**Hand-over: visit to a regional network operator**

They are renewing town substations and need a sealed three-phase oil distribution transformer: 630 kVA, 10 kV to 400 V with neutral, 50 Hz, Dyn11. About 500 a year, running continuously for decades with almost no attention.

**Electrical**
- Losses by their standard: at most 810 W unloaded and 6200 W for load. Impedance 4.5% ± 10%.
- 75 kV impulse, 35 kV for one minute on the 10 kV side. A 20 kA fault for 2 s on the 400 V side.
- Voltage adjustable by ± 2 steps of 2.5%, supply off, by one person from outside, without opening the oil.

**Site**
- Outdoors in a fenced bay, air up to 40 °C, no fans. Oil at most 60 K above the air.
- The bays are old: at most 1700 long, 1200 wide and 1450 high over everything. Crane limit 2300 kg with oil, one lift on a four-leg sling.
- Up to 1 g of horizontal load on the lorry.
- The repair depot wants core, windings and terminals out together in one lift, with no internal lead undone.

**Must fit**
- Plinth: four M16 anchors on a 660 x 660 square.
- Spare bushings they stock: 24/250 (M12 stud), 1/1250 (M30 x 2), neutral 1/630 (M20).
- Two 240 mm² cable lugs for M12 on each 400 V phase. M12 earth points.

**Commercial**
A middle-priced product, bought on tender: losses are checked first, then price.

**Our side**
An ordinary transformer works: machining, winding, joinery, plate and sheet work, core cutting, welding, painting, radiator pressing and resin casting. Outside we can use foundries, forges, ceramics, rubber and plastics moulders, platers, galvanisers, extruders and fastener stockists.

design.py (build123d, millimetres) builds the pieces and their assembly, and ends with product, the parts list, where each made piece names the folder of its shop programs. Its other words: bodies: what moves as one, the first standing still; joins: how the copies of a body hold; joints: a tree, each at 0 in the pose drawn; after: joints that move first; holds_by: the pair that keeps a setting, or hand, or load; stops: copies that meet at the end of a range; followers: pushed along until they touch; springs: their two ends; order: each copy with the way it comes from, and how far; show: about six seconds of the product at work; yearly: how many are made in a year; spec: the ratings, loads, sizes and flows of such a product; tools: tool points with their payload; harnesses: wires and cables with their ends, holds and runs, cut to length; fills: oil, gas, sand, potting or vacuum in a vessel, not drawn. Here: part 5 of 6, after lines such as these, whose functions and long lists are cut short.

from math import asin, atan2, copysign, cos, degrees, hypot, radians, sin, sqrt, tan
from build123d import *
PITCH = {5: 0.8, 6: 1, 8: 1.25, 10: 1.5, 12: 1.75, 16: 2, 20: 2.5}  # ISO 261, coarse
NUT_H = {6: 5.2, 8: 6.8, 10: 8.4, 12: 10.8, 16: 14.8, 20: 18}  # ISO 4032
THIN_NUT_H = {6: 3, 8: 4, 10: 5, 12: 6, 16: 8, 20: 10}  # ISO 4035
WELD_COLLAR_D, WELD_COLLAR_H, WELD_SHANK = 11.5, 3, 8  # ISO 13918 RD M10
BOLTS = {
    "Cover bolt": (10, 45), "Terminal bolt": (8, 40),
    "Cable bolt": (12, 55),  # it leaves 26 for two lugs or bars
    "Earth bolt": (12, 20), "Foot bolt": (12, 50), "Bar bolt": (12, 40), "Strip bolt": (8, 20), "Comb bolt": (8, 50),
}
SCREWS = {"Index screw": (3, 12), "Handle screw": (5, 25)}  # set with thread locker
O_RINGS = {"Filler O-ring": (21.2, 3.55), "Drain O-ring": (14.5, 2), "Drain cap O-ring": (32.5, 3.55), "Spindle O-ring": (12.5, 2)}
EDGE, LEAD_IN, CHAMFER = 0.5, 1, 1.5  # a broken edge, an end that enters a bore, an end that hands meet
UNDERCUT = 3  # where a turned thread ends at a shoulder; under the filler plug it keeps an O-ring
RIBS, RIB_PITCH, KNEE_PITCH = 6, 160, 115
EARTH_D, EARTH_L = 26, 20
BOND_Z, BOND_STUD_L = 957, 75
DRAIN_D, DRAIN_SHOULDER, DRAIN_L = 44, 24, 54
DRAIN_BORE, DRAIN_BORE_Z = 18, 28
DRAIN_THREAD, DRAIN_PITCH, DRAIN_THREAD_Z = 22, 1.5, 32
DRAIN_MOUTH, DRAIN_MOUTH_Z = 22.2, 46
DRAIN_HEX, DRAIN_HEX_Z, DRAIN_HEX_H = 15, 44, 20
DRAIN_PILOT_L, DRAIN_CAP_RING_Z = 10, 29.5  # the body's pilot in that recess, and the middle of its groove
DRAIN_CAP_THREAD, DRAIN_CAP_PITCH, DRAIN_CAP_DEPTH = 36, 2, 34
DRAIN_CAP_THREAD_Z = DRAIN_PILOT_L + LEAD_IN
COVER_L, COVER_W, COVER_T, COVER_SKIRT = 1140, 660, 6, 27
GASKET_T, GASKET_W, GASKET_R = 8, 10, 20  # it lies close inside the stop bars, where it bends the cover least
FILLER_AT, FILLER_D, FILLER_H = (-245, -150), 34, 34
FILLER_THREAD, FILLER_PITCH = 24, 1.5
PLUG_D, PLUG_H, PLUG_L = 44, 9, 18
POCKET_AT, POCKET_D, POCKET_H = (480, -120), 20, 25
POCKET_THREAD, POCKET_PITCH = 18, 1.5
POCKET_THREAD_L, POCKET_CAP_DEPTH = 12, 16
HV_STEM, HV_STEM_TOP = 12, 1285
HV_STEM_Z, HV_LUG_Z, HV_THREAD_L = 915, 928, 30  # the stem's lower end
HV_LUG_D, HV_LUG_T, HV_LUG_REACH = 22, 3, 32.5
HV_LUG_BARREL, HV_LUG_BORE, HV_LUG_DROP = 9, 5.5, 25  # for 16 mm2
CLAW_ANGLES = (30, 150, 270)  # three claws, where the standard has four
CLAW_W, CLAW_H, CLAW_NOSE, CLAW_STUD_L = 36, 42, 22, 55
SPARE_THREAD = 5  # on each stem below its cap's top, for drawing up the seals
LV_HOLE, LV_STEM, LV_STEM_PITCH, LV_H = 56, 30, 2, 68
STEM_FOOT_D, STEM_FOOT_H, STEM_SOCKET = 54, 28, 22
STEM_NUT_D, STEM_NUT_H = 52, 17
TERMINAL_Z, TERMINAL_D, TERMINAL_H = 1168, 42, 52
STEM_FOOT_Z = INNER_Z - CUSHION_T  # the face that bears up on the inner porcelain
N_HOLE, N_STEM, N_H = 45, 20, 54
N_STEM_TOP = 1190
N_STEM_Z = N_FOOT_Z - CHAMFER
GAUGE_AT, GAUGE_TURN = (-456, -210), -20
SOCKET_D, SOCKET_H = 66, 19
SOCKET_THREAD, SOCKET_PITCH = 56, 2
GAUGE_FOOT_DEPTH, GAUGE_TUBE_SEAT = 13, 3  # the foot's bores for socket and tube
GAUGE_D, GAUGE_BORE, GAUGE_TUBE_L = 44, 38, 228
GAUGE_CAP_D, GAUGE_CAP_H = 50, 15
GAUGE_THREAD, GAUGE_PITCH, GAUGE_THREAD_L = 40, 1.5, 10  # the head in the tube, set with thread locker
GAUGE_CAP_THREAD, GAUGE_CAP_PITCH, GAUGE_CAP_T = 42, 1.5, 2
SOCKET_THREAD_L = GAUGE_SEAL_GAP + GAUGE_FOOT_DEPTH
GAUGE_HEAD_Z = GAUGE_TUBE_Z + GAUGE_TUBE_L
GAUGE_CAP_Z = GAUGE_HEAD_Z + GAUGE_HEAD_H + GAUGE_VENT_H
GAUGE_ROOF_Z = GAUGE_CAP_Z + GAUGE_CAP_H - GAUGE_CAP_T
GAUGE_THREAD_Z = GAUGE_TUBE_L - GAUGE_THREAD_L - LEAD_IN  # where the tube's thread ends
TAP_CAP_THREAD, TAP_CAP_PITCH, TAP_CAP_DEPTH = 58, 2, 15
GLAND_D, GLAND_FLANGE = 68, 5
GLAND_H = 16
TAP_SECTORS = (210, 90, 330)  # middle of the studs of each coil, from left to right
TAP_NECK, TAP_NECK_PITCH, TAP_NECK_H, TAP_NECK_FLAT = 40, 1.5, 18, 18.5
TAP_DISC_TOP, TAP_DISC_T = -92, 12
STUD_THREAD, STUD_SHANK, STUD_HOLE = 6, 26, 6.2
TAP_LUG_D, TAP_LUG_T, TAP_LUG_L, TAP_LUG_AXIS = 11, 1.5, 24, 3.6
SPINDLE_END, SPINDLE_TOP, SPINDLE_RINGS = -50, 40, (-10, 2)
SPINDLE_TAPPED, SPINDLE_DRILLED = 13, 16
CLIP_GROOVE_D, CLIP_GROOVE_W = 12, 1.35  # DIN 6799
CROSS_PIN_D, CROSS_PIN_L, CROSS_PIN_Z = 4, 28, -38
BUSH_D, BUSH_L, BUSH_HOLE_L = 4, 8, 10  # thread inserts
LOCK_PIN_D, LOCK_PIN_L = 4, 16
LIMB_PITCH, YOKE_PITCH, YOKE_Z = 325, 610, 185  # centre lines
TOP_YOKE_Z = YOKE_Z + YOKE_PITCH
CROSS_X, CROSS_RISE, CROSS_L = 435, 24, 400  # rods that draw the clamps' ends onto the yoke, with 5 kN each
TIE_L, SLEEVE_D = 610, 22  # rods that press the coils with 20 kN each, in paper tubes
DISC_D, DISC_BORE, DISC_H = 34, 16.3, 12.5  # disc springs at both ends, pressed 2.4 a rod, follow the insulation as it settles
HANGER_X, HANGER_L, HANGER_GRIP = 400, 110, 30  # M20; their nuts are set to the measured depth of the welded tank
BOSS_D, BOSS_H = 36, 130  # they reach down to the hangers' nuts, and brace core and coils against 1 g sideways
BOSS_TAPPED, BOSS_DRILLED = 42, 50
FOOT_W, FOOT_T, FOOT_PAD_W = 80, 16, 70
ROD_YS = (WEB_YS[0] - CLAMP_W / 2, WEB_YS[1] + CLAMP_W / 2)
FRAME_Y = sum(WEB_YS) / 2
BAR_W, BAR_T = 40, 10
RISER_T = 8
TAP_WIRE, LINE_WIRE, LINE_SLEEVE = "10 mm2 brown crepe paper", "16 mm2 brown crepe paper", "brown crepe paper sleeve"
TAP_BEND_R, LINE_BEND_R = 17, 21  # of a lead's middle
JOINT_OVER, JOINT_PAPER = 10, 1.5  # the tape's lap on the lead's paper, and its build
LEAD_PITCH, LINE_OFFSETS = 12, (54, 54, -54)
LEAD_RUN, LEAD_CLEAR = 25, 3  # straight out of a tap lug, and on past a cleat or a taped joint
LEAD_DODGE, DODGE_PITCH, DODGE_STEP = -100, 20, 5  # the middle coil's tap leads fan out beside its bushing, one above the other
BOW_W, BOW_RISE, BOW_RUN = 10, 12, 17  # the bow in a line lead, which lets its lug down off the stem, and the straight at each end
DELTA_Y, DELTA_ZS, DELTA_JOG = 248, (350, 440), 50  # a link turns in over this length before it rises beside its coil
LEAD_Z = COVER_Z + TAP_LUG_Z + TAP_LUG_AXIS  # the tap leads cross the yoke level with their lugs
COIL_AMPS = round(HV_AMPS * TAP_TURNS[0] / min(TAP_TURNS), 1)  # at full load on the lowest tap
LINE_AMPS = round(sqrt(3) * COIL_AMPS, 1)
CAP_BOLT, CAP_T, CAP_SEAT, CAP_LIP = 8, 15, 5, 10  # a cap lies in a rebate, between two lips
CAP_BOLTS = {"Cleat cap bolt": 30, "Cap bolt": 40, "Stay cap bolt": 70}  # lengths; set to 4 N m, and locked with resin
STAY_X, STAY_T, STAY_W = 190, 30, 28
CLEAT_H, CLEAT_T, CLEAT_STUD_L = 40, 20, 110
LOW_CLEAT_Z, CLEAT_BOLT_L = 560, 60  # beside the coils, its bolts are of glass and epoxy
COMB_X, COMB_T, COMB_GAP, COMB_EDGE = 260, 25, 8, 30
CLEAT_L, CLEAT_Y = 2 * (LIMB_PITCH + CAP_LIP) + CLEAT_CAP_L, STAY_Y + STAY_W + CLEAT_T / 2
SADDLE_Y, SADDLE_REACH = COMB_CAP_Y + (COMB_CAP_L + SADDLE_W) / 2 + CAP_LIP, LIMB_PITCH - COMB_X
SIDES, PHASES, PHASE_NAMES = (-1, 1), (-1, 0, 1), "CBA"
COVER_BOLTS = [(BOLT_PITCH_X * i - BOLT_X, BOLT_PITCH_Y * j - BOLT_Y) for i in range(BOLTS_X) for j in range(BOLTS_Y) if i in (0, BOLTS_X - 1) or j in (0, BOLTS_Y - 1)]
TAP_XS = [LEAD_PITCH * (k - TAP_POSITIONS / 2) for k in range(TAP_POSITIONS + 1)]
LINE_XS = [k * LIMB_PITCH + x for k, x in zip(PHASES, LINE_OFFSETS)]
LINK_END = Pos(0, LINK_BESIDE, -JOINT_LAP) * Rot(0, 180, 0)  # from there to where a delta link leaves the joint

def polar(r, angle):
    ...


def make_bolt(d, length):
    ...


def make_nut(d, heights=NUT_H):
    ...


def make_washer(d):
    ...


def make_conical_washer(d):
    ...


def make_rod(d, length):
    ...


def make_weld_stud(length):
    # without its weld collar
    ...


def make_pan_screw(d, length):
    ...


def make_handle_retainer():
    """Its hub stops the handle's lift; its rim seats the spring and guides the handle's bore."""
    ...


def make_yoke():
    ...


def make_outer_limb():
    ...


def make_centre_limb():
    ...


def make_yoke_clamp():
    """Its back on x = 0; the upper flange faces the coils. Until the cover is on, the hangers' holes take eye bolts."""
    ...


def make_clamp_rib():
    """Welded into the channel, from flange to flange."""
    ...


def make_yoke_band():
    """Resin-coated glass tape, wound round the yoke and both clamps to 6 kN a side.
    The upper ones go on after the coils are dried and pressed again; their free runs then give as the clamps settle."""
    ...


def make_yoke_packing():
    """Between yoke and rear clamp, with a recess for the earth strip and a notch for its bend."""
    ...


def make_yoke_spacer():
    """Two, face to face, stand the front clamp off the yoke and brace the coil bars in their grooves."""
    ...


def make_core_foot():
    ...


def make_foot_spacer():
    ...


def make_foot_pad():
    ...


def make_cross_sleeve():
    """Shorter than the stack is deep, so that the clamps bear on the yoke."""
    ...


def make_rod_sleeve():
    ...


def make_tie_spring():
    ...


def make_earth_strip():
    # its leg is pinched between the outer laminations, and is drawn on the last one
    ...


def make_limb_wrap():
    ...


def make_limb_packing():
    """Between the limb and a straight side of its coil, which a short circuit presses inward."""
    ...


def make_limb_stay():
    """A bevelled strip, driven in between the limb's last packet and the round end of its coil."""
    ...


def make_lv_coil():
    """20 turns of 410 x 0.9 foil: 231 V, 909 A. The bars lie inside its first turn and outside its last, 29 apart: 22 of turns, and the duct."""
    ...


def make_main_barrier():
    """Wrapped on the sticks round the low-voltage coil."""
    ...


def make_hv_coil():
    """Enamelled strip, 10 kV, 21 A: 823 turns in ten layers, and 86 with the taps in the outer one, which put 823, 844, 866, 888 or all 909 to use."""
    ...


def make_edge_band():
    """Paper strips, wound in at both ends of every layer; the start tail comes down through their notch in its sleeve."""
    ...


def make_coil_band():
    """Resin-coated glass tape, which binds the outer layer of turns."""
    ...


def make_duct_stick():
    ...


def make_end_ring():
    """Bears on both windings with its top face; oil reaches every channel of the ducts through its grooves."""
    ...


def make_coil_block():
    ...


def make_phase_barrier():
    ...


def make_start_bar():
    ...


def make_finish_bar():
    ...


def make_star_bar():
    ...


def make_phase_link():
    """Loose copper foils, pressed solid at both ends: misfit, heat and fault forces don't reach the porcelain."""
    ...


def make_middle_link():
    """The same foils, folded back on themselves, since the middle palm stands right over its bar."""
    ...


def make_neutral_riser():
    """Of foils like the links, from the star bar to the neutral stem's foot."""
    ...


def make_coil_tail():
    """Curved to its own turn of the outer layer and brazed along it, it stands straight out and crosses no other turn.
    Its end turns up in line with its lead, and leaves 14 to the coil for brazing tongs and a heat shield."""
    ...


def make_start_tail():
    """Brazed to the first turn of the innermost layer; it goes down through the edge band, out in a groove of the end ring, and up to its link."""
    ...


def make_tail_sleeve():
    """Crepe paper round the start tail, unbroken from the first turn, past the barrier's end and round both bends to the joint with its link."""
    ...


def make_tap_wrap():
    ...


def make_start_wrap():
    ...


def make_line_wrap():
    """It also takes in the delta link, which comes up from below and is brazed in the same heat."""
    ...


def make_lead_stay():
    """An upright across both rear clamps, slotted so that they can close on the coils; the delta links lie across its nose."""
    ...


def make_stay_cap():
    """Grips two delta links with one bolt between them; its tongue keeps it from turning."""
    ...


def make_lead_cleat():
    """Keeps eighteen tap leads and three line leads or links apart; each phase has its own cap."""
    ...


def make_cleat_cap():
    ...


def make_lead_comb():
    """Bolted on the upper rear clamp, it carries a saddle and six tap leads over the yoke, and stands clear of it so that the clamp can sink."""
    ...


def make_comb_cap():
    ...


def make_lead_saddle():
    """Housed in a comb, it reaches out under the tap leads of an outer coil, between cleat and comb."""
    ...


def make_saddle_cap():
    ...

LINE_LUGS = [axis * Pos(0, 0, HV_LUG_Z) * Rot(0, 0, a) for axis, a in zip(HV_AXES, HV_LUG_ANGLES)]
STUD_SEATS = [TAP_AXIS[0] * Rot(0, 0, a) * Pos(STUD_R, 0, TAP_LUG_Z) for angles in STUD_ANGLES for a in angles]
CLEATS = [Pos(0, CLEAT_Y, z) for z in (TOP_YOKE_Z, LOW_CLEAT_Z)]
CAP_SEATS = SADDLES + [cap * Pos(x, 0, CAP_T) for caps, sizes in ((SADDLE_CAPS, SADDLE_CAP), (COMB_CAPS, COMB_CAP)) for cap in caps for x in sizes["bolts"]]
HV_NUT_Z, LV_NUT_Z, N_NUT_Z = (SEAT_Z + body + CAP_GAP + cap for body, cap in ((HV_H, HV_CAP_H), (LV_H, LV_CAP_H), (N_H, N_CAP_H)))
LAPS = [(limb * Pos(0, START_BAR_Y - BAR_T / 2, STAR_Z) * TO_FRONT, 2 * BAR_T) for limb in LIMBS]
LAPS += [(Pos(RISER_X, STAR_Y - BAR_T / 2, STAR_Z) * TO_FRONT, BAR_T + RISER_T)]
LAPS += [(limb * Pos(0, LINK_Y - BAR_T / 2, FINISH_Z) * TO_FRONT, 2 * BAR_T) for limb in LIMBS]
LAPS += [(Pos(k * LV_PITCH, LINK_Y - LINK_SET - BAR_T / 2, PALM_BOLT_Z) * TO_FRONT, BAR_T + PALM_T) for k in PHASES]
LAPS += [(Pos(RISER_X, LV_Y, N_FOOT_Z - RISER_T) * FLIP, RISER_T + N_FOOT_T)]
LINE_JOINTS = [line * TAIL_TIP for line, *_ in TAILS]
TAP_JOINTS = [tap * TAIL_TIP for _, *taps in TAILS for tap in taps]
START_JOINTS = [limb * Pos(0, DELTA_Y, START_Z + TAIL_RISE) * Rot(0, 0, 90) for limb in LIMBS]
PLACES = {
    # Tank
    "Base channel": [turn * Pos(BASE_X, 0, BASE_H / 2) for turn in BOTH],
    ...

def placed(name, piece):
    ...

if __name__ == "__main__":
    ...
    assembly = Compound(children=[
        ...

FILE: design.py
        *placed("Handle retainer", make_handle_retainer()),  # Handle retainer
        *placed("Handle screw", make_pan_screw(*SCREWS["Handle screw"])),  # Handle screw
        *placed("Yoke", make_yoke()),  # Yoke
        *placed("Outer limb", make_outer_limb()),  # Outer limb
        *placed("Centre limb", make_centre_limb()),  # Centre limb
        *placed("Yoke packing", make_yoke_packing()),  # Yoke packing
        *placed("Yoke spacer", make_yoke_spacer()),  # Yoke spacer
        *placed("Yoke clamp", make_yoke_clamp()),  # Yoke clamp
        *placed("Clamp rib", make_clamp_rib()),  # Clamp rib
        *placed("Yoke band", make_yoke_band()),  # Yoke band
        *placed("Cross rod", make_rod(12, CROSS_L)),  # Cross rod
        *placed("Cross sleeve", make_cross_sleeve()),  # Cross sleeve
        *placed("Cross washer", make_washer(12)),  # Cross washer
        *placed("Cross nut", make_nut(12)),  # Cross nut
        *placed("Cross lock nut", make_nut(12, THIN_NUT_H)),  # Cross lock nut
        *placed("Tie rod", make_rod(16, TIE_L)),  # Tie rod
        *placed("Rod sleeve", make_rod_sleeve()),  # Rod sleeve
        *placed("Tie washer", make_washer(16)),  # Tie washer
        *placed("Tie spring", make_tie_spring()),  # Tie spring
        *placed("Tie nut", make_nut(16)),  # Tie nut
        *placed("Tie lock nut", make_nut(16, THIN_NUT_H)),  # Tie lock nut
        *placed("Hanger rod", make_rod(20, HANGER_L)),  # Hanger rod
        *placed("Hanger washer", make_washer(20)),  # Hanger washer
        *placed("Hanger nut", make_nut(20)),  # Hanger nut
        *placed("Hanger lock nut", make_nut(20, THIN_NUT_H)),  # Hanger lock nut
        *placed("Core foot", make_core_foot()),  # Core foot
        *placed("Foot pad", make_foot_pad()),  # Foot pad
        *placed("Foot spacer", make_foot_spacer()),  # Foot spacer
        *placed("Foot washer", make_conical_washer(12)),  # Foot washer
        *placed("Foot bolt", make_bolt(*BOLTS["Foot bolt"])),  # Foot bolt
        *placed("Earth strip", make_earth_strip()),  # Earth strip
        *placed("Strip washer", make_washer(8)),  # Strip washer
        *placed("Strip bolt", make_bolt(*BOLTS["Strip bolt"])),  # Strip bolt
        *placed("Strip nut", make_nut(8)),  # Strip nut
        *placed("Strip lock nut", make_nut(8, THIN_NUT_H)),  # Strip lock nut
        *placed("Coil block", make_coil_block()),  # Coil block
        *placed("End ring", make_end_ring()),  # End ring
        *placed("Limb wrap", make_limb_wrap()),  # Limb wrap
        *placed("Limb packing", make_limb_packing()),  # Limb packing
        *placed("Limb stay", make_limb_stay()),  # Limb stay
        *placed("LV coil", make_lv_coil()),  # LV coil
        *placed("Main barrier", make_main_barrier()),  # Main barrier
        *placed("HV coil", make_hv_coil()),  # HV coil
        *placed("Edge band", make_edge_band()),  # Edge band
        *placed("Coil band", make_coil_band()),  # Coil band
        *placed("Duct stick", make_duct_stick()),  # Duct stick
        *placed("Phase barrier", make_phase_barrier()),  # Phase barrier
        *placed("Start bar", make_start_bar()),  # Start bar
        *placed("Finish bar", make_finish_bar()),  # Finish bar
        *placed("Star bar", make_star_bar()),  # Star bar
        *placed("Phase link", make_phase_link()),  # Phase link
        *placed("Middle link", make_middle_link()),  # Middle link
        *placed("Neutral riser", make_neutral_riser()),  # Neutral riser
        *placed("Bar washer", make_conical_washer(12)),  # Bar washer
        *placed("Bar bolt", make_bolt(*BOLTS["Bar bolt"])),  # Bar bolt
        *placed("Bar nut", make_nut(12)),  # Bar nut
        *placed("Coil tail", make_coil_tail()),  # Coil tail
        *placed("Start tail", make_start_tail()),  # Start tail
        *placed("Tail sleeve", make_tail_sleeve()),  # Tail sleeve
        *placed("Tap wrap", make_tap_wrap()),  # Tap wrap
        *placed("Line wrap", make_line_wrap()),  # Line wrap
        *placed("Start wrap", make_start_wrap()),  # Start wrap
        *placed("Lead stay", make_lead_stay()),  # Lead stay
        *placed("Lead cleat", make_lead_cleat()),  # Lead cleat
        *placed("Insulating bolt", make_bolt(10, CLEAT_BOLT_L)),  # Insulating bolt
        *placed("Insulating nut", make_nut(10)),  # Insulating nut
        *placed("Stay stud", make_weld_stud(CLEAT_STUD_L - CLEAT_T)),  # Stay stud
        *placed("Cleat stud", make_weld_stud(CLEAT_STUD_L)),  # Cleat stud
        *placed("Cleat washer", make_washer(10)),  # Cleat washer
        *placed("Cleat nut", make_nut(10)),  # Cleat nut
        *placed("Cleat lock nut", make_nut(10, THIN_NUT_H)),  # Cleat lock nut
        *placed("Lead comb", make_lead_comb()),  # Lead comb
        *placed("Comb washer", make_washer(8)),  # Comb washer
        *placed("Comb bolt", make_bolt(*BOLTS["Comb bolt"])),  # Comb bolt
        *placed("Comb nut", make_nut(8)),  # Comb nut
        *placed("Comb lock nut", make_nut(8, THIN_NUT_H)),  # Comb lock nut
        *placed("Lead saddle", make_lead_saddle()),  # Lead saddle
        *placed("Cleat cap", make_cleat_cap()),  # Cleat cap
        *placed("Stay cap", make_stay_cap()),  # Stay cap
        *placed("Saddle cap", make_saddle_cap()),  # Saddle cap
        *placed("Comb cap", make_comb_cap()),  # Comb cap
        *placed("Cleat cap bolt", make_bolt(CAP_BOLT, CAP_BOLTS["Cleat cap bolt"])),  # Cleat cap bolt
        *placed("Cleat cap nut", make_nut(CAP_BOLT)),  # Cleat cap nut
        *placed("Stay cap bolt", make_bolt(CAP_BOLT, CAP_BOLTS["Stay cap bolt"])),  # Stay cap bolt
        *placed("Stay cap nut", make_nut(CAP_BOLT)),  # Stay cap nut
        *placed("Cap bolt", make_bolt(CAP_BOLT, CAP_BOLTS["Cap bolt"])),  # Cap bolt
        *placed("Cap nut", make_nut(CAP_BOLT)),  # Cap nut
    ])


# ======== The product

GREEN, BROWN, WOOD, BOARD, PAPER = "#3c8566 paint", "#3a1c17 glaze", "beech", "#b08a52 pressboard", "#c9a468 paper"
GLASS_EPOXY = "#b9c48a plastic"
STEEL, CORE_STEEL, ALUMINIUM = "mild steel S235", "grain-oriented electrical steel", "aluminium 6061-T6"
UP, DOWN, FORE, AFT, LEFT, RIGHT = [0, 0, 1], [0, 0, -1], [0, -1, 0], [0, 1, 0], [-1, 0, 0], [1, 0, 0]


def copies(name, share=0, of=1):
    """The copies of a piece, or one of several even shares of them."""
    count = len(PLACES[name]) // of
    return [f"{name}-{share * count + k + 1}" for k in range(count)]


def made(material, finish, *names):
    return {name: {"folder": name.lower().replace(" ", "_"), "material": material, "finish": finish} for name in names}


def bought(standard, *names, **words):
    return {name: {"bought": standard, **words} for name in names}


def thread(male, d, pitch, start, end, x=0, y=0):
    return {"male": male, "d": d, "pitch": pitch, "from": [x, y, start], "to": [x, y, end]}


def joined(how, many, few):
    """Shares the first copies out evenly among the second."""
    many, few = (copies(names) if isinstance(names, str) else names for names in (many, few))
    return [[copy, few[k * len(few) // len(many)], how] for k, copy in enumerate(many)]


def listed(names):
    return names if isinstance(names, list) else copies(names) if names in PLACES else [names]


def put(way, travel, *pieces):
    """One step for each piece, all from the same side."""
    return [{"put": listed(names), "from": way, "travel": travel} for names in pieces]


def tuck(moves, *pieces):
    return [{"put": listed(names), "path": moves} for names in pieces]


def wound(*pieces):
    return [{"put": names, "in_place": "wound"} for names in pieces]


def into_clamps(rise, share, of, *pieces):
    """Fasteners go sideways into the front and the rear channel, then onto their rods."""
    return [step for name in pieces for k, s in enumerate(SIDES) for step in tuck([[0, 0, rise], [0, 60 * s, 0]], copies(name, 2 * share + k, 2 * of))]


def group(name, first, *steps):
    return {"group": name, "steps": [{"put": listed(first)}, *steps]}


def point(place, *at):
    return (place * Pos(*at)).position


def brazed(tail, at, out=UP, name="tail"):
    """The stripped strands are laid round the tail's end, silver-brazed with resistance tongs, and taped over."""
    return {name: {"on": tail, "by": "solder", "at": list(at), "out": out}}


def bolted(stud, lug, d, at, out):
    """A lug that is crimped on at the bench, and goes onto its stud once the cover is on."""
    return {"lug": {"on": stud, "drawn": lug, "by": f"ring M{d}", "at": list(at), "out": list(out), "after": lug}}


def gripped(name, support, cap, at, way):
    return {name: {"by": support, "at": list(at), "along": way, "after": cap}}


def in_cleat(level, coil, x):
    return gripped(("upper cleat", "lower cleat")[level], f"Lead cleat-{level + 1}", copies("Cleat cap", level, 2)[coil], point(CLEATS[level], x, 0, 0), UP)


def up_to_cleat(joint, level, x):
    """Between its taped joint and a cleat, a lead is set over into line with its groove."""
    return [point(joint, 0, 0, JOINT_OVER + LEAD_CLEAR), point(CLEATS[level], x, 0, -CLEAT_H / 2 - LEAD_CLEAR)]


def dressed_length(corners, radius):
    """Along straight runs, and round the bend at each corner."""
    legs = [Vector(b) - Vector(a) for a, b in zip(corners, corners[1:])]
    bends = [radians(a.get_angle(b)) for a, b in zip(legs, legs[1:])]
    return round(sum(leg.length for leg in legs) - radius * sum(2 * tan(bend / 2) - bend for bend in bends))


def lead(name, net, wire, amps, first, *way):
    """One lead, from its tail through corners and holds to its other end."""
    radius, cover = (LINE_BEND_R, {"cover": LINE_SLEEVE}) if wire == LINE_WIRE else (TAP_BEND_R, {})
    stations, via, corners = dict(first), [*first], []
    for step in way:
        if isinstance(step, dict):
            [(key, station)] = step.items()
            via += [dressed_length([stations[via[-1]]["at"], *corners, station["at"]], radius), *corners, key]
            stations[key], corners = station, []
        else:
            corners.append(list(step))
    ends = {key: stations.pop(key) for key in (via[0], via[-1])}
    return {"name": name, "after": "Insulating bolt-1", "ends": ends, "holds": stations, "runs": [{"via": via, "dressed": True, **cover}],
            "wires": [[net, *[f"{key}.1" for key in ends], wire, amps]]}


def tap_lead(coil, k):
    """Up through the cleats and over the yoke; an outer coil's leads go on through saddle and comb, and none crosses another."""
    n, side, net = coil * len(TAP_XS) + k, coil // 2 + 1, f"{PHASE_NAMES[coil]}{k + 2}"
    x, level = PHASES[coil] * LIMB_PITCH + TAP_XS[k], int(TAP_JOINTS[n].position.Z < LOW_CLEAT_Z)
    end, turn = (point(STUD_SEATS[n], TAP_LUG_L + run, 0, TAP_LUG_AXIS) for run in (0, LEAD_RUN))
    rising = [*up_to_cleat(TAP_JOINTS[n], level, x), *[in_cleat(cleat, coil, x) for cleat in range(level, -1, -1)]]
    if PHASES[coil]:
        saddle = gripped("saddle", f"Lead saddle-{side}", f"Saddle cap-{side}", (x, SADDLE_Y, LEAD_Z), FORE)
        comb = gripped("comb", f"Lead comb-{side}", f"Comb cap-{side}", (PHASES[coil] * COMB_X, turn.Y, LEAD_Z), [-PHASES[coil], 0, 0])
        over = [(x, CLEAT_Y, LEAD_Z), saddle, (x, turn.Y, LEAD_Z), comb]
    else:
        over = [(x, CLEAT_Y, TOP_YOKE_Z + CLEAT_H + k * DODGE_STEP), (LEAD_DODGE + x * DODGE_PITCH / LEAD_PITCH, CLEAT_Y, LEAD_Z)]
    lug = bolted(f"Tap stud-{n + 1}", f"Tap lug-{n + 1}", STUD_THREAD, end, (turn - end).normalized())
    return lead(f"Tap {net}", net, TAP_WIRE, COIL_AMPS, brazed(copies("Coil tail", coil, 3)[k + 1], TAP_JOINTS[n].position), *rising, *over, turn, lug)


def line_lead(coil):
    """Up through the upper cleat, then in a bow, away from the tap leads, to its bushing."""
    x, net, side, end = LINE_XS[coil], PHASE_NAMES[coil], copysign(1, LINE_OFFSETS[coil]), point(LINE_LUGS[coil], HV_LUG_REACH, 0, -HV_LUG_DROP)
    low, high = point(CLEATS[0], x, 0, CLEAT_H / 2 + BOW_RUN), end - (0, 0, BOW_RUN)
    bow = [(side * (max(side * x, side * end.X) + BOW_W), CLEAT_Y, z) for z in (low.Z + BOW_RISE, high.Z - BOW_RISE)]
    start, lug = brazed(copies("Coil tail", coil, 3)[0], LINE_JOINTS[coil].position), bolted(f"HV stem-{coil + 1}", f"Line lug-{coil + 1}", HV_STEM, end, DOWN)
    return lead(f"Line {net}", net, LINE_WIRE, LINE_AMPS, start, *up_to_cleat(LINE_JOINTS[coil], 0, x), in_cleat(0, coil, x), low, *bow, high, lug)


def delta_link(inner, line, z):
    """From one coil's start tail across the stays, then up through the lower cleat to the other's line end."""
    start, x, joint = START_JOINTS[inner].position, LINE_XS[line], LINE_JOINTS[line] * LINK_END
    way = int(copysign(1, x - start.X))
    stays = [gripped(f"stay {n}", f"Lead stay-{n}", f"Stay cap-{n}", (s * STAY_X, DELTA_Y, z), [way, 0, 0]) for n, s in enumerate(SIDES, 1) if way * start.X < way * s * STAY_X < way * x]
    across = [(start.X, DELTA_Y, z), *stays[::way], (x - way * DELTA_JOG, DELTA_Y, z), (x, CLEAT_Y, z)]
    rising = [in_cleat(1, line, x), point(CLEATS[1], x, 0, CLEAT_H / 2 + LEAD_CLEAR), point(joint, 0, 0, JOINT_OVER + LEAD_CLEAR)]
    first, last = brazed(f"Start tail-{inner + 1}", start, name="start"), brazed(copies("Coil tail", line, 3)[0], joint.position, DOWN)
    return lead(f"Delta {PHASE_NAMES[inner]}-{PHASE_NAMES[line]}", PHASE_NAMES[line], LINE_WIRE, COIL_AMPS, first, *across, *rising, last)


def screw_joint(name, axis, pitch, angle, **words):
    return {"name": name, "type": "screw", "on": "frame", "moves": name, "at": list(axis[0].position), "axis": list(axis[0].z_axis.direction), "pitch": pitch, "range": [0, angle], **words}


STICKS = copies("Duct stick")
LV_STICKS, HV_STICKS, MAIN_STICKS = STICKS[:24], STICKS[24:48], STICKS[48:]


def coil_steps(c):
    """The windings are nested one over the other."""
    n = c + 1
    return group(
        f"coil {n}", f"LV coil-{n}",
        *put(UP, 480, f"Start bar-{n}", f"Finish bar-{n}", f"Limb wrap-{n}", LV_STICKS[8 * c : 8 * n], MAIN_STICKS[10 * c : 10 * n]),
        *wound([f"Main barrier-{n}"]),
        group(
            f"HV winding {n}", f"HV coil-{n}",
            *put(AFT, 40, copies("Coil tail", c, 3)),
            *put(DOWN, 40, f"Start tail-{n}"),
            *wound([f"Tail sleeve-{n}"], copies("Edge band", c, 3)),
            *put(UP, 480, HV_STICKS[8 * c : 8 * n]),
        ),
        *put(UP, 700, f"@HV winding {n}"),
        *wound(copies("Coil band", c, 3)),
    )


def clamp_steps(level):
    """Packing, spacers and the welded clamps go onto a yoke, and four rods draw them up."""
    way, front, rear = UP if level else DOWN, 2 * level + 1, 2 * level + 2
    fasteners = ("Cross washer", "Cross nut", "Cross lock nut")
    return [
        group(f"clamp {front}", f"Yoke clamp-{front}", *put(FORE, 60, copies("Clamp rib", front - 1, 4))),
        group(f"clamp {rear}", f"Yoke clamp-{rear}", *put(AFT, 60, ("Stay stud", "Cleat stud")[level], copies("Clamp rib", rear - 1, 4))),
        *put(way, 220, f"Yoke packing-{level + 1}", f"Yoke spacer-{front}", f"Yoke spacer-{rear}", f"@clamp {front}", f"@clamp {rear}"),
        *[step for k, side in enumerate((LEFT, RIGHT)) for step in put(side, 60, copies("Cross sleeve", 2 * level + k, 4))],
        *put(AFT, 420, copies("Cross rod", level, 2)),
        *put(AFT, 60, *[copies(name, level, 4) for name in fasteners]),
        *put(FORE, 60, *[copies(name, level + 2, 4) for name in fasteners]),
    ]


def hv_steps(c, claw):
    """The porcelain goes into the cover with its claws on its flange; their nuts go in under the sheds."""
    outward = [[*polar(1, a), 0] for a in CLAW_ANGLES]
    return [
        group(f"HV bushing {c + 1}", f"HV porcelain-{c + 1}", *[put(way, 30, copy)[0] for way, copy in zip(outward, copies(claw))]),
        *put(UP, 150, f"@HV bushing {c + 1}"),
        *[step for k, a in enumerate(CLAW_ANGLES) for step in tuck([[0, 0, 14], [*polar(30, a), 0]], f"Claw washer-{3 * c + k + 1}", f"Claw nut-{3 * c + k + 1}")],
    ]


def rim_steps(bolts, *moves):
    """The washers and nuts of these cover bolts go in between fins and rim."""
    row = [COVER_BOLTS.index(at) + 1 for at in bolts]
    return tuck([[0, 0, -25], *moves], [f"Cover washer-{n + len(COVER_BOLTS)}" for n in row], [f"Cover nut-{n}" for n in row])


def lap_steps(laps, *moves):
    """Washer and nut are held behind these laps, and the bolts go in from the front."""
    behind = [f"Bar washer-{n + len(LAPS)}" for n in laps], [f"Bar nut-{n}" for n in laps]
    return [*tuck(list(moves), *behind), *put(FORE, 130, *[[f"{name}-{n}" for n in laps] for name in ("Bar washer", "Bar bolt")])]


def cap_steps(cap, pair, *moves):
    """A cap or saddle over the yoke is bolted from above; it comes in from the side, as its bolts and nuts do."""
    bolts, nuts = (copies(name, pair, len(CAP_SEATS) // 2) for name in ("Cap bolt", "Cap nut"))
    return [step for rise, pieces in ((10, cap), (42, bolts), (-11, nuts)) for step in tuck([[0, 0, rise], *moves], pieces)]


def hanger_steps(*pieces):
    """The hangers' lower fasteners go in at the ends of the channels, past the upper cleat."""
    ways = [[[0, 0, -36], [0, 25 * t, 0], [100 * s, 0, 0]] for t in SIDES for s in SIDES]
    return [step for name in pieces for copy, moves in zip(copies(name, 1, 2), ways) for step in tuck(moves, copy)]


TANK_STEPS = [
    {"put": copies("Base channel")},
    *put(RIGHT, 80, copies("Base gusset", 1, 2)),
    *put(LEFT, 80, copies("Base gusset", 0, 2)),
    *put(UP, 200, "Tank pan", "Locator", "Pan end", "Floor rib", "Pan knee"),
    *put(FORE, 40, "Earth boss-1"),
    *put(AFT, 40, "Earth boss-2", "Drain body"),
    *put(UP, 800, "Long fin wall", "End fin wall", "Corner post"),
    *[step for k, way in enumerate((RIGHT, LEFT)) for step in put(way, 300, f"End collar-{k + 1}", copies("End fin rod", k, 2))],
    *[step for k, way in enumerate((AFT, FORE)) for step in put(way, 300, f"Long collar-{k + 1}", copies("Lashing ear", k, 2), copies("Long fin rod", k, 2))],
    *put(FORE, 40, "Nameplate carrier"),
    *put(AFT, 300, "Bonding stud"),
    *put(UP, 40, "End rim", "Long rim", "Long stop bar", "End stop bar"),
]

TAP_STEPS = group(
    "tap switch", "Tap base",
    *put(DOWN, 40, "Tap stud"),
    *put(UP, 30, "Thread insert", "Tap stud nut"),
    group(
        "tap rotor", "Tap rotor",
        *put(UP, 40, "Tap spindle"),
        *put(AFT, 40, "Cross pin"),
        *put(UP, 70, "Spindle O-ring-1", "Spindle O-ring-2"),
        *[step for k, a in enumerate(TAP_SECTORS, 1) for step in put([*polar(1, a), 0], 50, f"Contact spring-{k}", f"Contact plunger-{k}", f"Contact roller-{k}")],
    ),
    *put(DOWN, 180, "@tap rotor"),
    *put(UP, 70, "Tap gasket"),
)

COVER_STEPS = group(
    "cover", "Cover",
    *put(UP, 120, "Cover corner", "LV insert", "Thermometer pocket", "Gauge socket", "Filler neck", "Lifting lug", "Claw stud"),
    *put(DOWN, 60, "Hanger boss", "Cover beam", "Cover rib"),
    *put(UP, 70, "HV gasket"),
    *[step for c, claw in enumerate(("Red claw", "Green claw", "Yellow claw")) for step in hv_steps(c, claw)],
    *put(DOWN, 360, "HV cushion"),
    *[step for n in (1, 2, 3) for step in (group(f"HV stem {n}", f"HV stem-{n}", *put(UP, 130, f"HV collar-{n}")), *put(DOWN, 360, f"@HV stem {n}"))],
    *put(UP, 90, "HV seal", "HV cap ring", "HV cap", copies("HV washer", 0, 2), copies("HV stem nut", 0, 4), copies("HV stem nut", 1, 4), copies("HV washer", 1, 2), "HV terminal nut"),
    *put(DOWN, 260, "Stem sleeve"),
    *put(DOWN, 40, copies("HV stem nut", 2, 4)),
    *put(UP, 60, "LV gasket", "LV porcelain", "Neutral gasket", "Neutral porcelain"),
    *put(DOWN, 60, "LV upper cushion", "LV inner porcelain", "LV stem cushion", "Neutral upper cushion", "Neutral inner porcelain", "Neutral lower cushion"),
    *[step for n in (1, 2, 3) for step in (group(f"LV stem {n}", f"Stem foot-{n}", *put(UP, 40, f"LV stem-{n}")), *put(DOWN, 260, f"@LV stem {n}"))],
    group(
        "neutral stem", "Neutral foot",
        *put(UP, 30, "Neutral stem"),
        *put(DOWN, 90, "Neutral riser", f"Bar washer-{len(LAPS)}", f"Bar bolt-{len(LAPS)}"),
        *put(UP, 30, f"Bar washer-{2 * len(LAPS)}", f"Bar nut-{len(LAPS)}"),
    ),
    *put(DOWN, 260, "@neutral stem"),
    *put(UP, 140, "LV seal", "LV cap ring", "LV cap", "LV washer", "LV nut", "LV terminal"),
    *put(LEFT, 50, copies("Terminal washer", 0, 2), "Terminal bolt"),
    *put(RIGHT, 50, copies("Terminal washer", 1, 2), "Terminal nut"),
    *put(FORE, 90, copies("Cable washer", 0, 2), "Cable bolt"),
    *put(AFT, 60, copies("Cable washer", 1, 2), "Cable nut"),
    *put(UP, 130, "Neutral seal", "Neutral cap ring", "Neutral cap", "Neutral washer-1", "Neutral nut-1", "Neutral nut-2", "Neutral washer-2", "Neutral nut-3"),
    TAP_STEPS,
    *put(DOWN, 160, "@tap switch"),
    *put(UP, 60, "Tap gland", "Index plate"),
    *put(AFT, 30, "Spindle clip"),
    *put(UP, 60, "Index screw"),
    group("tap handle", "Tap handle", *put(DOWN, 20, "Lock pin")),
    *put(UP, 50, "@tap handle", "Handle spring", "Handle retainer", "Handle screw"),
    *put(DOWN, 60, "Hanger rod"),
    *put(DOWN, HANGER_L, copies("Hanger lock nut", 0, 2), copies("Hanger nut", 0, 2), copies("Hanger washer", 0, 2)),
)

TAP_WAYS = ([[-450, 0, 0]], [[0, 260, 0]], [[160, 0, 0], [0, 400, 0]])  # under the cover, from the studs of each coil out to the fitter

# The core is stacked, and its top yoke laid in, sheet by sheet; after drying the tie rods are drawn up again, and then the upper cross rods
ACTIVE_STEPS = group(
    "active part", "Yoke-1",
    *put(UP, 160, "Centre limb", "Outer limb"),
    *clamp_steps(0),
    *wound(copies("Yoke band", 0, 2)),
    *put(DOWN, 60, "Foot pad", "Foot spacer", "Core foot"),
    *into_clamps(54, 0, 1, "Foot washer", "Foot bolt"),
    *put(UP, 700, copies("Coil block", 0, 2), copies("End ring", 0, 2)),
    *[step for c in range(3) for step in (coil_steps(c), *put(UP, 700, f"@coil {c + 1}"))],
    *put(UP, 700, "Limb packing", "Limb stay"),
    *put(UP, 700, copies("End ring", 1, 2), "Phase barrier", copies("Coil block", 1, 2), "Yoke-2", "Tie rod", "Rod sleeve"),
    *into_clamps(-46, 1, 2, "Tie washer", "Tie spring", "Tie nut", "Tie lock nut"),
    *clamp_steps(1),
    *into_clamps(46, 0, 2, "Tie washer", "Tie spring", "Tie nut", "Tie lock nut"),
    *put(UP, 70, "Earth strip", "Strip washer", "Strip bolt"),
    *tuck([[0, 0, -14], [0, 60, 0]], "Strip nut", "Strip lock nut"),
    *put(UP, 70, "Lead comb", "Comb washer", "Comb bolt"),
    *tuck([[0, 0, -14], [0, 60, 0]], "Comb nut", "Comb lock nut"),
    *cap_steps("Lead saddle", 0, [200, 0, 0]),
    *put(AFT, 90, "Lead stay", "Lead cleat", "Cleat washer", "Cleat nut", "Cleat lock nut"),
    *[step for n, s in enumerate(SIDES, 1) for step in tuck([[-30 * s, 0, 0], [0, 0, 40], [0, 90, 0]], f"Insulating nut-{n}")],
    *put(AFT, 90, "Insulating bolt"),
    # The leads are laid in the open grooves, brazed and taped one by one, the links last; the caps are drawn tight after drying
    *wound(copies("Tap wrap"), copies("Line wrap"), copies("Start wrap")),
    *put(AFT, 90, "Cleat cap", "Stay cap", "Cleat cap bolt"),
    *tuck([[0, -11, 0], [0, 0, -40], [0, 90, 0]], "Cleat cap nut"),
    *[step for n, s in enumerate(SIDES, 1) for step in tuck([[-30 * s, 0, 0], [0, 90, 0]], f"Stay cap nut-{n}")],
    *put(AFT, 90, "Stay cap bolt"),
    *cap_steps("Saddle cap-1", 1, [0, 200, 0]),
    *cap_steps("Saddle cap-2", 2, [0, 200, 0]),
    *cap_steps("Comb cap-2", 4, [350, 0, 0]),
    *put(UP, 80, "Star bar"),
    *lap_steps((1, 2, 3), [0, 0, 80]),
    *wound(copies("Yoke band", 1, 2)),
    COVER_STEPS,
    *put(UP, 160, "@cover"),
    *hanger_steps("Hanger washer", "Hanger nut", "Hanger lock nut"),
    # The leads' free ends lay bent back as the switch came down. Now their lugs go on, from the left end and the rear, and then the left comb is shut
    *[step for c, moves in enumerate(TAP_WAYS) for step in tuck([[0, 0, 14], *moves], *[copies(name, c, 3) for name in ("Tap lug", "Tap washer", "Tap nut")])],
    *cap_steps("Comb cap-1", 3, [-125, 0, 0], [0, 0, -35], [-250, 0, 0]),
    *[step for n, k in enumerate(PHASES, 1) for step in tuck([[0, 0, -17], [-30 * k, 10, 0], [0, 150, 0]], f"Line lug-{n}", f"Lug washer-{n}", copies("HV stem nut", 3, 4)[n - 1])],
    *lap_steps([4], [0, 0, 30], [149, 0, 0], [0, -200, 0]),
    *put(FORE, 80, "Phase link", "Middle link"),
    *lap_steps((5, 6), [-41, 0, 0], [0, -130, 0]),
    *lap_steps([7], [41, 0, 0], [0, -130, 0]),
    *lap_steps([8], [45, 0, 0], [0, -130, 0]),
    *lap_steps([9], [-45, 0, 0], [0, -130, 0]),
    *lap_steps([10], [0, 0, -45], [0, -130, 0]),
)

GAUGE_STEPS = group(
    "gauge", "Gauge foot",
    *put(UP, 30, "Gauge tube"),
    *put([*polar(1, GAUGE_TURN - 90), 0], 20, "Window bezel"),
    group("float", "Float", *put(UP, 140, "Float rod", "Float guide", "Blue flag", "Red flag")),
    *put(DOWN, 240, "@float"),
    *put(UP, 110, "Glass seal-1", "Sight glass", "Glass seal-2", "Gauge head"),
    *put(UP, 50, "Relief seal", "Relief disc", "Relief spring", "Relief guide", "Gauge cap"),
)

PIECES = {
    **made(STEEL, GREEN, "Base channel", "Base gusset", "Tank pan", "Pan end", "Long fin rod", "End fin rod", "Corner post", "Long collar", "End collar"),
    **made(STEEL, GREEN, "Long rim", "End rim", "Long stop bar", "End stop bar", "Lashing ear", "Nameplate carrier", "Earth boss", "Locator", "Drain body"),
    **made(STEEL, GREEN, "Floor rib", "Pan knee", "Cover", "Cover beam", "Cover rib", "Lifting lug", "Hanger boss", "Filler neck", "Thermometer pocket", "Gauge socket"),
    **made("steel HC420LA", GREEN, "Long fin wall", "End fin wall"),  # their folds see up to 308 MPa
    **made("cast steel", GREEN, "Cover corner"),
    **made("stainless steel 304", GREEN, "LV insert"),
    **made("rubber NBR", "black rubber", "Gauge gasket", "Glass seal", "Relief seal", "Tap gasket", "Foot cushion"),
    **made("rubber NBR", "black rubber", "HV gasket", "HV seal", "LV gasket", "LV seal", "Neutral gasket", "Neutral seal"),
    **made("brass C360", "brass", "Drain spindle", "Contact plunger", "Relief guide"),
    **made("brass C360", GREEN, "Drain cap"),
    **made("brass C360", "nickel", "Filler plug"),
    **made(ALUMINIUM, "#2e2a28 paint", "Pocket cap"),
    **made("porcelain", BROWN, "HV porcelain", "HV cap", "LV porcelain", "LV inner porcelain", "LV cap", "Neutral porcelain", "Neutral inner porcelain", "Neutral cap"),
    **{f"{colour} claw": {"folder": "claw", "material": "aluminium A356", "finish": f"{code} paint"} for colour, code in (("Red", "#c8383c"), ("Green", "#6fb79a"), ("Yellow", "#e2d356"))},
    **made("pressboard", BOARD, "HV cushion", "LV upper cushion", "LV stem cushion", "Neutral upper cushion", "Neutral lower cushion", "Foot pad", "Limb packing", "Duct stick", "Phase barrier"),
    **made("aramid paper", "#3b342c fibre", "HV cap ring", "LV cap ring", "Neutral cap ring"),
    **made("brass C360", "tin", "HV stem", "HV collar", "LV nut"),
    **made("brass CW617N", "tin", "LV terminal"),
    **made("copper ETP", "tin", "LV stem", "LV washer", "Neutral stem", "Neutral foot", "Stem foot", "Start bar", "Finish bar", "Star bar", "Earth strip", "Bonding strap"),
    **made("copper ETP", "copper", "Coil tail", "Start tail"),
    **made(ALUMINIUM, "#6f9c83 paint", "Gauge foot", "Gauge tube", "Gauge head", "Gauge cap"),
    **made(ALUMINIUM, "aluminium", "Float guide", "Float rod", "Tap gland", "Tap cap", "Tap handle"),
    **made("ASA", "white plastic", "Window bezel"),
    **made("borosilicate glass 3.3", "clear", "Sight glass"),
    **made("PA12", "#5b93d8 plastic", "Blue flag"),
    **made("PA12", "#c8281e plastic", "Red flag"),
    **made("foam", "black rubber", "Float"),  # closed-cell nitrile
    **made("BMC", "#5a3420 plastic", "Tap base", "Tap rotor"),
    **made("brass C360", "silver", "Tap stud"),
    **made("copper ETP", "silver", "Contact roller"),
    **made("stainless steel 304", "stainless steel", "Tap spindle", "Index plate", "Handle retainer", "Relief disc", "Relief spring", "Handle spring"),
    **made("spring steel", "steel", "Contact spring"),
    **made(CORE_STEEL, "#565b61 steel", "Yoke", "Outer limb", "Centre limb"),
    **made(STEEL, "#24272a paint", "Yoke clamp", "Clamp rib", "Core foot", "Foot spacer"),
    **made("laminated pressboard", BOARD, "Yoke packing", "Yoke spacer", "End ring"),
    **made("densified wood", WOOD, "Limb stay", "Coil block", "Lead stay", "Lead cleat", "Lead comb", "Lead saddle", "Stay cap", "Cleat cap", "Comb cap", "Saddle cap"),
    **made("insulation winding", PAPER, "Limb wrap", "Main barrier", "Edge band", "Tail sleeve", "Cross sleeve", "Rod sleeve", "Stem sleeve", "Tap wrap", "Line wrap", "Start wrap"),
    **made("insulation winding", "#e9e4d2 tape", "Coil band", "Yoke band"),
    **made("copper winding", "copper", "LV coil", "HV coil"),
    **{name: {"bought": f"ISO4017 M{d}x{length}", "finish": "stainless steel" if name in ("Terminal bolt", "Cable bolt", "Earth bolt") else "zinc steel"} for name, (d, length) in BOLTS.items()},
    **{name: {"bought": f"ISO7045 M{d}x{length}"} for name, (d, length) in SCREWS.items()},
    **bought("ISO4032 M6", "Tap nut", finish="brass"),
    **bought("ISO4032 M8", "Terminal nut", "Strip nut", "Comb nut", finish="stainless steel"),
    **bought("ISO4032 M10", "Cover nut", "Claw nut", "Cleat nut", "Bonding nut"),
    **bought("ISO4032 M12", "Cross nut", "Bar nut"),
    **bought("ISO4032 M12", "Cable nut", finish="stainless steel"),
    **bought("ISO4032 M16", "Tie nut"),
    **bought("ISO4032 M20", "Hanger nut"),
    **bought("ISO4035 M6", "Tap stud nut", finish="brass"),
    **bought("ISO4035 M8", "Strip lock nut", "Comb lock nut", finish="stainless steel"),
    **bought("ISO4035 M10", "Cleat lock nut"),
    **bought("ISO4035 M12", "Cross lock nut"),
    **bought("ISO4035 M16", "Tie lock nut"),
    **bought("ISO4035 M20", "Hanger lock nut"),
    **bought("narrow conical spring washer NF E 25-511 M6", "Tap washer", material="spring steel", finish="zinc steel", grams=0.8),
    **bought("ISO7089 M8", "Strip washer", "Comb washer", finish="stainless steel"),
    **bought("ISO7089 M10", "Cover washer", "Claw washer", "Cleat washer", "Bonding washer"),
    **bought("ISO7089 M12", "Earth washer", "Cross washer"),
    **bought("ISO7089 M16", "Tie washer"),
    **bought("ISO7089 M20", "Hanger washer"),
    **{name: {"bought": standard, "material": "brass", "finish": "tin"} for name, standard in (
        ("HV terminal nut", "ISO4032 M12"), ("HV stem nut", "ISO4035 M12"), ("HV washer", "ISO7089 M12"), ("Neutral nut", "ISO4035 M20"), ("Neutral washer", "ISO7089 M20"))},
    **bought("conical spring washer DIN 6796 M12", "Bar washer", "Foot washer", "Lug washer", material="spring steel", finish="zinc steel", grams=12),
    **{name: {"bought": f"conical spring washer DIN 6796 M{d}, stainless", "material": "stainless spring steel 301", "finish": "stainless steel", "grams": grams}
       for name, d, grams in (("Terminal washer", 8, 3), ("Cable washer", 12, 12))},
    **bought(f"disc spring washers {DISC_D} x {DISC_BORE} x 2, two opposed nests of three", "Tie spring", material="spring steel", finish="blackened steel", grams=66),
    **bought(f"ROD M12x{CROSS_L}", "Cross rod"),
    **bought(f"ROD M16x{TIE_L}", "Tie rod"),
    **bought(f"ROD M20x{HANGER_L}", "Hanger rod"),
    **bought(f"glass-epoxy hexagon bolt M10x{CLEAT_BOLT_L}", "Insulating bolt", material="G10 laminate", finish=GLASS_EPOXY, grams=11, threads=[thread(True, 10, PITCH[10], 0, -CLEAT_BOLT_L)]),
    **bought("glass-epoxy hexagon nut M10", "Insulating nut", material="G10 laminate", finish=GLASS_EPOXY, grams=2.5, threads=[thread(False, 10, PITCH[10], 0, NUT_H[10])]),
    **{name: {"bought": f"glass-epoxy hexagon bolt M{CAP_BOLT}x{length}", "material": "G10 laminate", "finish": GLASS_EPOXY, "grams": round(1.5 + 0.09 * length, 1),
              "threads": [thread(True, CAP_BOLT, PITCH[CAP_BOLT], 0, -length)]} for name, length in CAP_BOLTS.items()},
    **bought(f"glass-epoxy hexagon nut M{CAP_BOLT}", "Cleat cap nut", "Stay cap nut", "Cap nut", material="G10 laminate", finish=GLASS_EPOXY, grams=1.3,
             threads=[thread(False, CAP_BOLT, PITCH[CAP_BOLT], 0, NUT_H[CAP_BOLT])]),
    **{name: {"bought": f"weld stud ISO 13918 M10x{length}", "material": STEEL, "finish": "steel", "grams": round(0.5 * length), "threads": [thread(True, 10, PITCH[10], 0, WELD_SHANK - length)]}
       for name, length in (("Claw stud", CLAW_STUD_L), ("Bonding stud", BOND_STUD_L), ("Stay stud", CLEAT_STUD_L - CLEAT_T), ("Cleat stud", CLEAT_STUD_L))},
    **{name: {"bought": f"ORING {bore}x{cord}", "material": "rubber NBR"} for name, (bore, cord) in O_RINGS.items()},
    **bought(f"nitrile rubber cord {GASKET_W} x {GASKET_T}, spliced into a ring", "Cover gasket", material="rubber NBR", finish="black rubber", grams=320),
    **bought(f"ISO2338 {CROSS_PIN_D}x{CROSS_PIN_L}", "Cross pin"),
    **bought(f"hardened dowel pin ISO 8734 {LOCK_PIN_D}x{LOCK_PIN_L}", "Lock pin", material="bearing steel 100Cr6", finish="steel", grams=1.6),
    **bought(f"INSERT M3x{BUSH_L}", "Thread insert"),
    **bought(f"DIN6799 {CLIP_GROOVE_D}", "Spindle clip"),
    **bought("round wire snap ring DIN 7993 B 22", "Drain stop ring", material="spring steel", finish="steel", grams=1.5),
    **bought("crimp cable lug M6, 10 mm2", "Tap lug", material="copper", finish="tin", grams=4),
    **bought("angled crimp cable lug M12, 16 mm2", "Line lug", material="copper", finish="tin", grams=23),
    **{name: {"bought": f"laminated copper connector {BAR_W} x {t} x {length}, 0.2 foils, press-welded and tinned ends", "material": "copper", "finish": "tin", "grams": grams}
       for name, t, length, grams in (("Phase link", BAR_T, 240, 820), ("Middle link", BAR_T, 220, 760), ("Neutral riser", RISER_T, 150, 390))},
}

THREADS = {
    "Earth boss": [thread(False, 12, PITCH[12], 0, EARTH_L)],
    "Hanger boss": [thread(False, 20, PITCH[20], BOSS_H - BOSS_TAPPED, BOSS_H)],
    "Core foot": [thread(False, 12, PITCH[12], 0, FOOT_T, y=y - FRAME_Y) for y in ROD_YS],
    "Drain body": [thread(False, DRAIN_THREAD, DRAIN_PITCH, DRAIN_BORE_Z + UNDERCUT, DRAIN_MOUTH_Z), thread(True, DRAIN_CAP_THREAD, DRAIN_CAP_PITCH, DRAIN_SHOULDER + DRAIN_PILOT_L + UNDERCUT, DRAIN_L)],
    "Drain spindle": [thread(True, DRAIN_THREAD, DRAIN_PITCH, DRAIN_THREAD_Z, DRAIN_HEX_Z)],
    "Drain cap": [thread(False, DRAIN_CAP_THREAD, DRAIN_CAP_PITCH, DRAIN_CAP_THREAD_Z, DRAIN_CAP_DEPTH - UNDERCUT)],
    "Filler neck": [thread(False, FILLER_THREAD, FILLER_PITCH, 0, FILLER_H - UNDERCUT - LEAD_IN)],
    "Filler plug": [thread(True, FILLER_THREAD, FILLER_PITCH, -PLUG_L, -UNDERCUT)],
    "Thermometer pocket": [thread(True, POCKET_THREAD, POCKET_PITCH, POCKET_H + UNDERCUT, POCKET_H + POCKET_THREAD_L)],
    "Pocket cap": [thread(False, POCKET_THREAD, POCKET_PITCH, 0, POCKET_CAP_DEPTH - UNDERCUT)],
    "HV stem": [thread(True, HV_STEM, PITCH[HV_STEM], 0, HV_THREAD_L), thread(True, HV_STEM, PITCH[HV_STEM], HV_NUT_Z - SPARE_THREAD - HV_STEM_Z, HV_STEM_TOP - HV_STEM_Z)],
    "LV stem": [thread(True, LV_STEM, LV_STEM_PITCH, LV_NUT_Z - SPARE_THREAD - STEM_FOOT_Z + STEM_SOCKET, TERMINAL_Z + TERMINAL_H - STEM_FOOT_Z + STEM_SOCKET)],
    "LV nut": [thread(False, LV_STEM, LV_STEM_PITCH, 0, STEM_NUT_H)],
    "LV terminal": [thread(False, LV_STEM, LV_STEM_PITCH, 0, TERMINAL_H)],
    "Neutral stem": [thread(True, N_STEM, PITCH[N_STEM], N_NUT_Z - SPARE_THREAD - N_STEM_Z, N_STEM_TOP - N_STEM_Z)],
    "Gauge socket": [thread(True, SOCKET_THREAD, SOCKET_PITCH, SOCKET_H + UNDERCUT, SOCKET_H + SOCKET_THREAD_L)],
    "Gauge foot": [thread(False, SOCKET_THREAD, SOCKET_PITCH, 0, GAUGE_FOOT_DEPTH - UNDERCUT)],
    "Gauge tube": [thread(False, GAUGE_THREAD, GAUGE_PITCH, GAUGE_THREAD_Z, GAUGE_TUBE_L)],
    "Gauge head": [thread(True, GAUGE_CAP_THREAD, GAUGE_CAP_PITCH, GAUGE_CAP_Z - GAUGE_HEAD_Z, GAUGE_ROOF_Z - GAUGE_HEAD_Z), thread(True, GAUGE_THREAD, GAUGE_PITCH, -GAUGE_THREAD_L, -UNDERCUT)],
    "Gauge cap": [thread(False, GAUGE_CAP_THREAD, GAUGE_CAP_PITCH, 0, GAUGE_CAP_H - GAUGE_CAP_T - UNDERCUT)],
    "Tap base": [thread(True, TAP_NECK, TAP_NECK_PITCH, -COVER_T / 2, TAP_NECK_H)],
    "Tap gland": [thread(False, TAP_NECK, TAP_NECK_PITCH, 0, GLAND_H), thread(True, TAP_CAP_THREAD, TAP_CAP_PITCH, GLAND_FLANGE + UNDERCUT, GLAND_H)],
    "Tap cap": [thread(False, TAP_CAP_THREAD, TAP_CAP_PITCH, 0, TAP_CAP_DEPTH - UNDERCUT)],
    "Tap stud": [thread(True, STUD_THREAD, PITCH[STUD_THREAD], TAP_DISC_T - PITCH[STUD_THREAD], STUD_SHANK)],
    "Tap spindle": [thread(False, 5, PITCH[5], SPINDLE_TOP - SPINDLE_TAPPED, SPINDLE_TOP)],
}

# Degrees of unscrewing until handle, spindle, filler, pocket and gauge head are free, and until the drain is open against its stop
CAP_OFF, DRAIN_CAP_OFF, PLUG_OFF, POCKET_CAP_OFF, GAUGE_CAP_OFF, DRAIN_OPEN = (360 * turns for turns in (45, 32, 30, 20, 20, 3))
BRIDGE_NAMES = [f"bridge {n}" for n in (1, 2, 3)]

product = {
    "name": "Sealed three-phase oil distribution transformer, 630 kVA, 10/0.4 kV",
    "yearly": 500,
    "pieces": {name: {**piece, "threads": THREADS[name]} if name in THREADS else piece for name, piece in PIECES.items()},
    "bodies": {
        "frame": ["Tank pan-1"],
        "tap cap": ["Tap cap-1"],
        "tap rotor": ["Tap rotor-1", "Tap spindle-1", "Cross pin-1", "Spindle clip-1", "Handle retainer-1", "Handle screw-1", "Handle spring-1",
                      *copies("Spindle O-ring"), *copies("Contact spring")],
        "tap handle": ["Tap handle-1", "Lock pin-1"],
        **{name: [f"Contact roller-{n}", f"Contact plunger-{n}"] for n, name in enumerate(BRIDGE_NAMES, 1)},
        "float": ["Float-1", "Float rod-1", "Blue flag-1", "Red flag-1"],
        "relief disc": ["Relief disc-1"],
        "drain valve": ["Drain spindle-1", "Drain O-ring-1"],
        "drain cap": ["Drain cap-1"],
        "filler plug": ["Filler plug-1", "Filler O-ring-1"],
        "pocket cap": ["Pocket cap-1"],
        "gauge cap": ["Gauge cap-1"],  # for topping up, relief guide, spring and disc are lifted out after it
    },
    "joins": [
        # Tank, cover and clamps: gas-shielded arc welds, tight where they hold oil, with 309L wire round the insert; drawn-arc studs
        *[join for name in ("Base channel", "Base gusset", "Pan end", "Floor rib", "Pan knee", "Locator", "Earth boss", "Drain body", "Long fin wall", "Corner post") for join in joined("weld", name, "Tank pan")],
        *[join for name in ("Long fin rod", "Corner post", "Long collar") for join in joined("weld", name, "Long fin wall")],
        *[join for name in ("End fin rod", "Pan end", "End collar") for join in joined("weld", name, "End fin wall")],
        *joined("weld", [f"Corner post-{n}" for n in (2, 3, 1, 4)], "End fin wall"),
        *joined("weld", "Base gusset", "Base channel"),
        *joined("weld", "Pan knee", "Pan end"),
        *joined("weld", "Pan knee", [f"Floor rib-{RIBS}", "Floor rib-1"]),
        *[join for name in ("Corner post", "Lashing ear") for join in joined("weld", name, "Long collar")],
        ["Nameplate carrier-1", "Long fin wall-2", "weld"],
        ["Bonding stud-1", "Long collar-1", "weld"],
        *[join for name in ("Cover corner", "Cover beam", "Cover rib", "LV insert", "Lifting lug", "Hanger boss", "Filler neck", "Thermometer pocket", "Gauge socket", "Claw stud") for join in joined("weld", name, "Cover")],
        *[[rib, beam, "weld"] for rib in copies("Cover rib") for beam in copies("Cover beam")],
        *joined("weld", [f"Hanger boss-{n}" for n in (2, 4, 1, 3)], "Cover beam"),
        *joined("weld", "Clamp rib", "Yoke clamp"),
        *joined("weld", copies("Stay stud") + copies("Cleat stud"), ["Yoke clamp-2", "Yoke clamp-4"]),
        # Collar and rim are closed into frames first, then welded together from both sides; the stop bars are only stitched on, along their outer edge
        *[[long, end, "weld"] for name in ("collar", "rim") for long in copies(f"Long {name}") for end in copies(f"End {name}")],
        *[join for side in ("Long", "End") for name in ("collar", "stop bar") for join in joined("weld", f"{side} {name}", f"{side} rim")],
        # The cover's gasket is stuck to the rim with nitrile cement, and stays in its place as the active part goes in
        *[["Cover gasket-1", rim, "glue"] for rim in copies("Long rim") + copies("End rim")],
        # Conductors: foil TIG-welded to its bars; tails, collars and stem feet silver-brazed, the stems before they are tinned
        *joined("weld", "Start bar", "LV coil"),
        *joined("weld", "Finish bar", "LV coil"),
        *joined("solder", "Coil tail", "HV coil"),
        *joined("solder", "Start tail", "HV coil"),
        *joined("solder", "HV collar", "HV stem"),
        *joined("solder", "Stem foot", "LV stem"),
        *joined("solder", "Neutral foot", "Neutral stem"),
        *joined("clamp", "LV terminal", "LV stem"),
        # Core: yokes and limbs are interleaved, hold by the clamps' friction, and are only varnished over
        *[[yoke, limb, "glue"] for yoke in copies("Yoke") for limb in copies("Outer limb") + copies("Centre limb")],
        *joined("glue", "Yoke band", "Yoke"),
        # The tie rods' sleeves stand on the lower clamps
        *joined("rests", "Rod sleeve", ["Yoke clamp-1", "Yoke clamp-2"]),
        # Insulation: resin-dotted paper, which bonds as the coils are dried
        *joined("glue", "Limb wrap", "LV coil"),
        *joined("glue", LV_STICKS, "LV coil"),
        *joined("glue", MAIN_STICKS, "LV coil"),
        *joined("glue", HV_STICKS, "HV coil"),
        *joined("glue", MAIN_STICKS, "Main barrier"),
        *joined("glue", "Edge band", "HV coil"),
        *joined("glue", "Tail sleeve", "Start tail"),
        *joined("glue", "Start wrap", "Start tail"),
        *joined("glue", "Line wrap", "Coil tail"),
        *joined("glue", "Tap wrap", [tap for c in range(3) for tap in copies("Coil tail", c, 3)[1:]]),
        *joined("glue", "Coil band", "HV coil"),
        # Boards and blocks: oil-proof polyester resin; packings and stays are driven in wet with it
        *joined("glue", "Foot pad", "Core foot"),
        *[join for name in ("Limb packing", "Limb stay") for join in joined("glue", name, ["Outer limb-2", "Centre limb-1", "Outer limb-1"])],
        *joined("glue", "Coil block", "End ring"),
        *joined("glue", "Phase barrier", [f"End ring-{n}" for n in (1, 2, 2, 3)]),
        # The same resin holds each cross sleeve by its rear end, and each HV coil, centred with feelers, on its rings
        *joined("glue", "Cross sleeve", "Yoke packing"),
        *joined("glue", "Edge band", [f"End ring-{n}" for n in (1, 4, 2, 5, 3, 6)]),
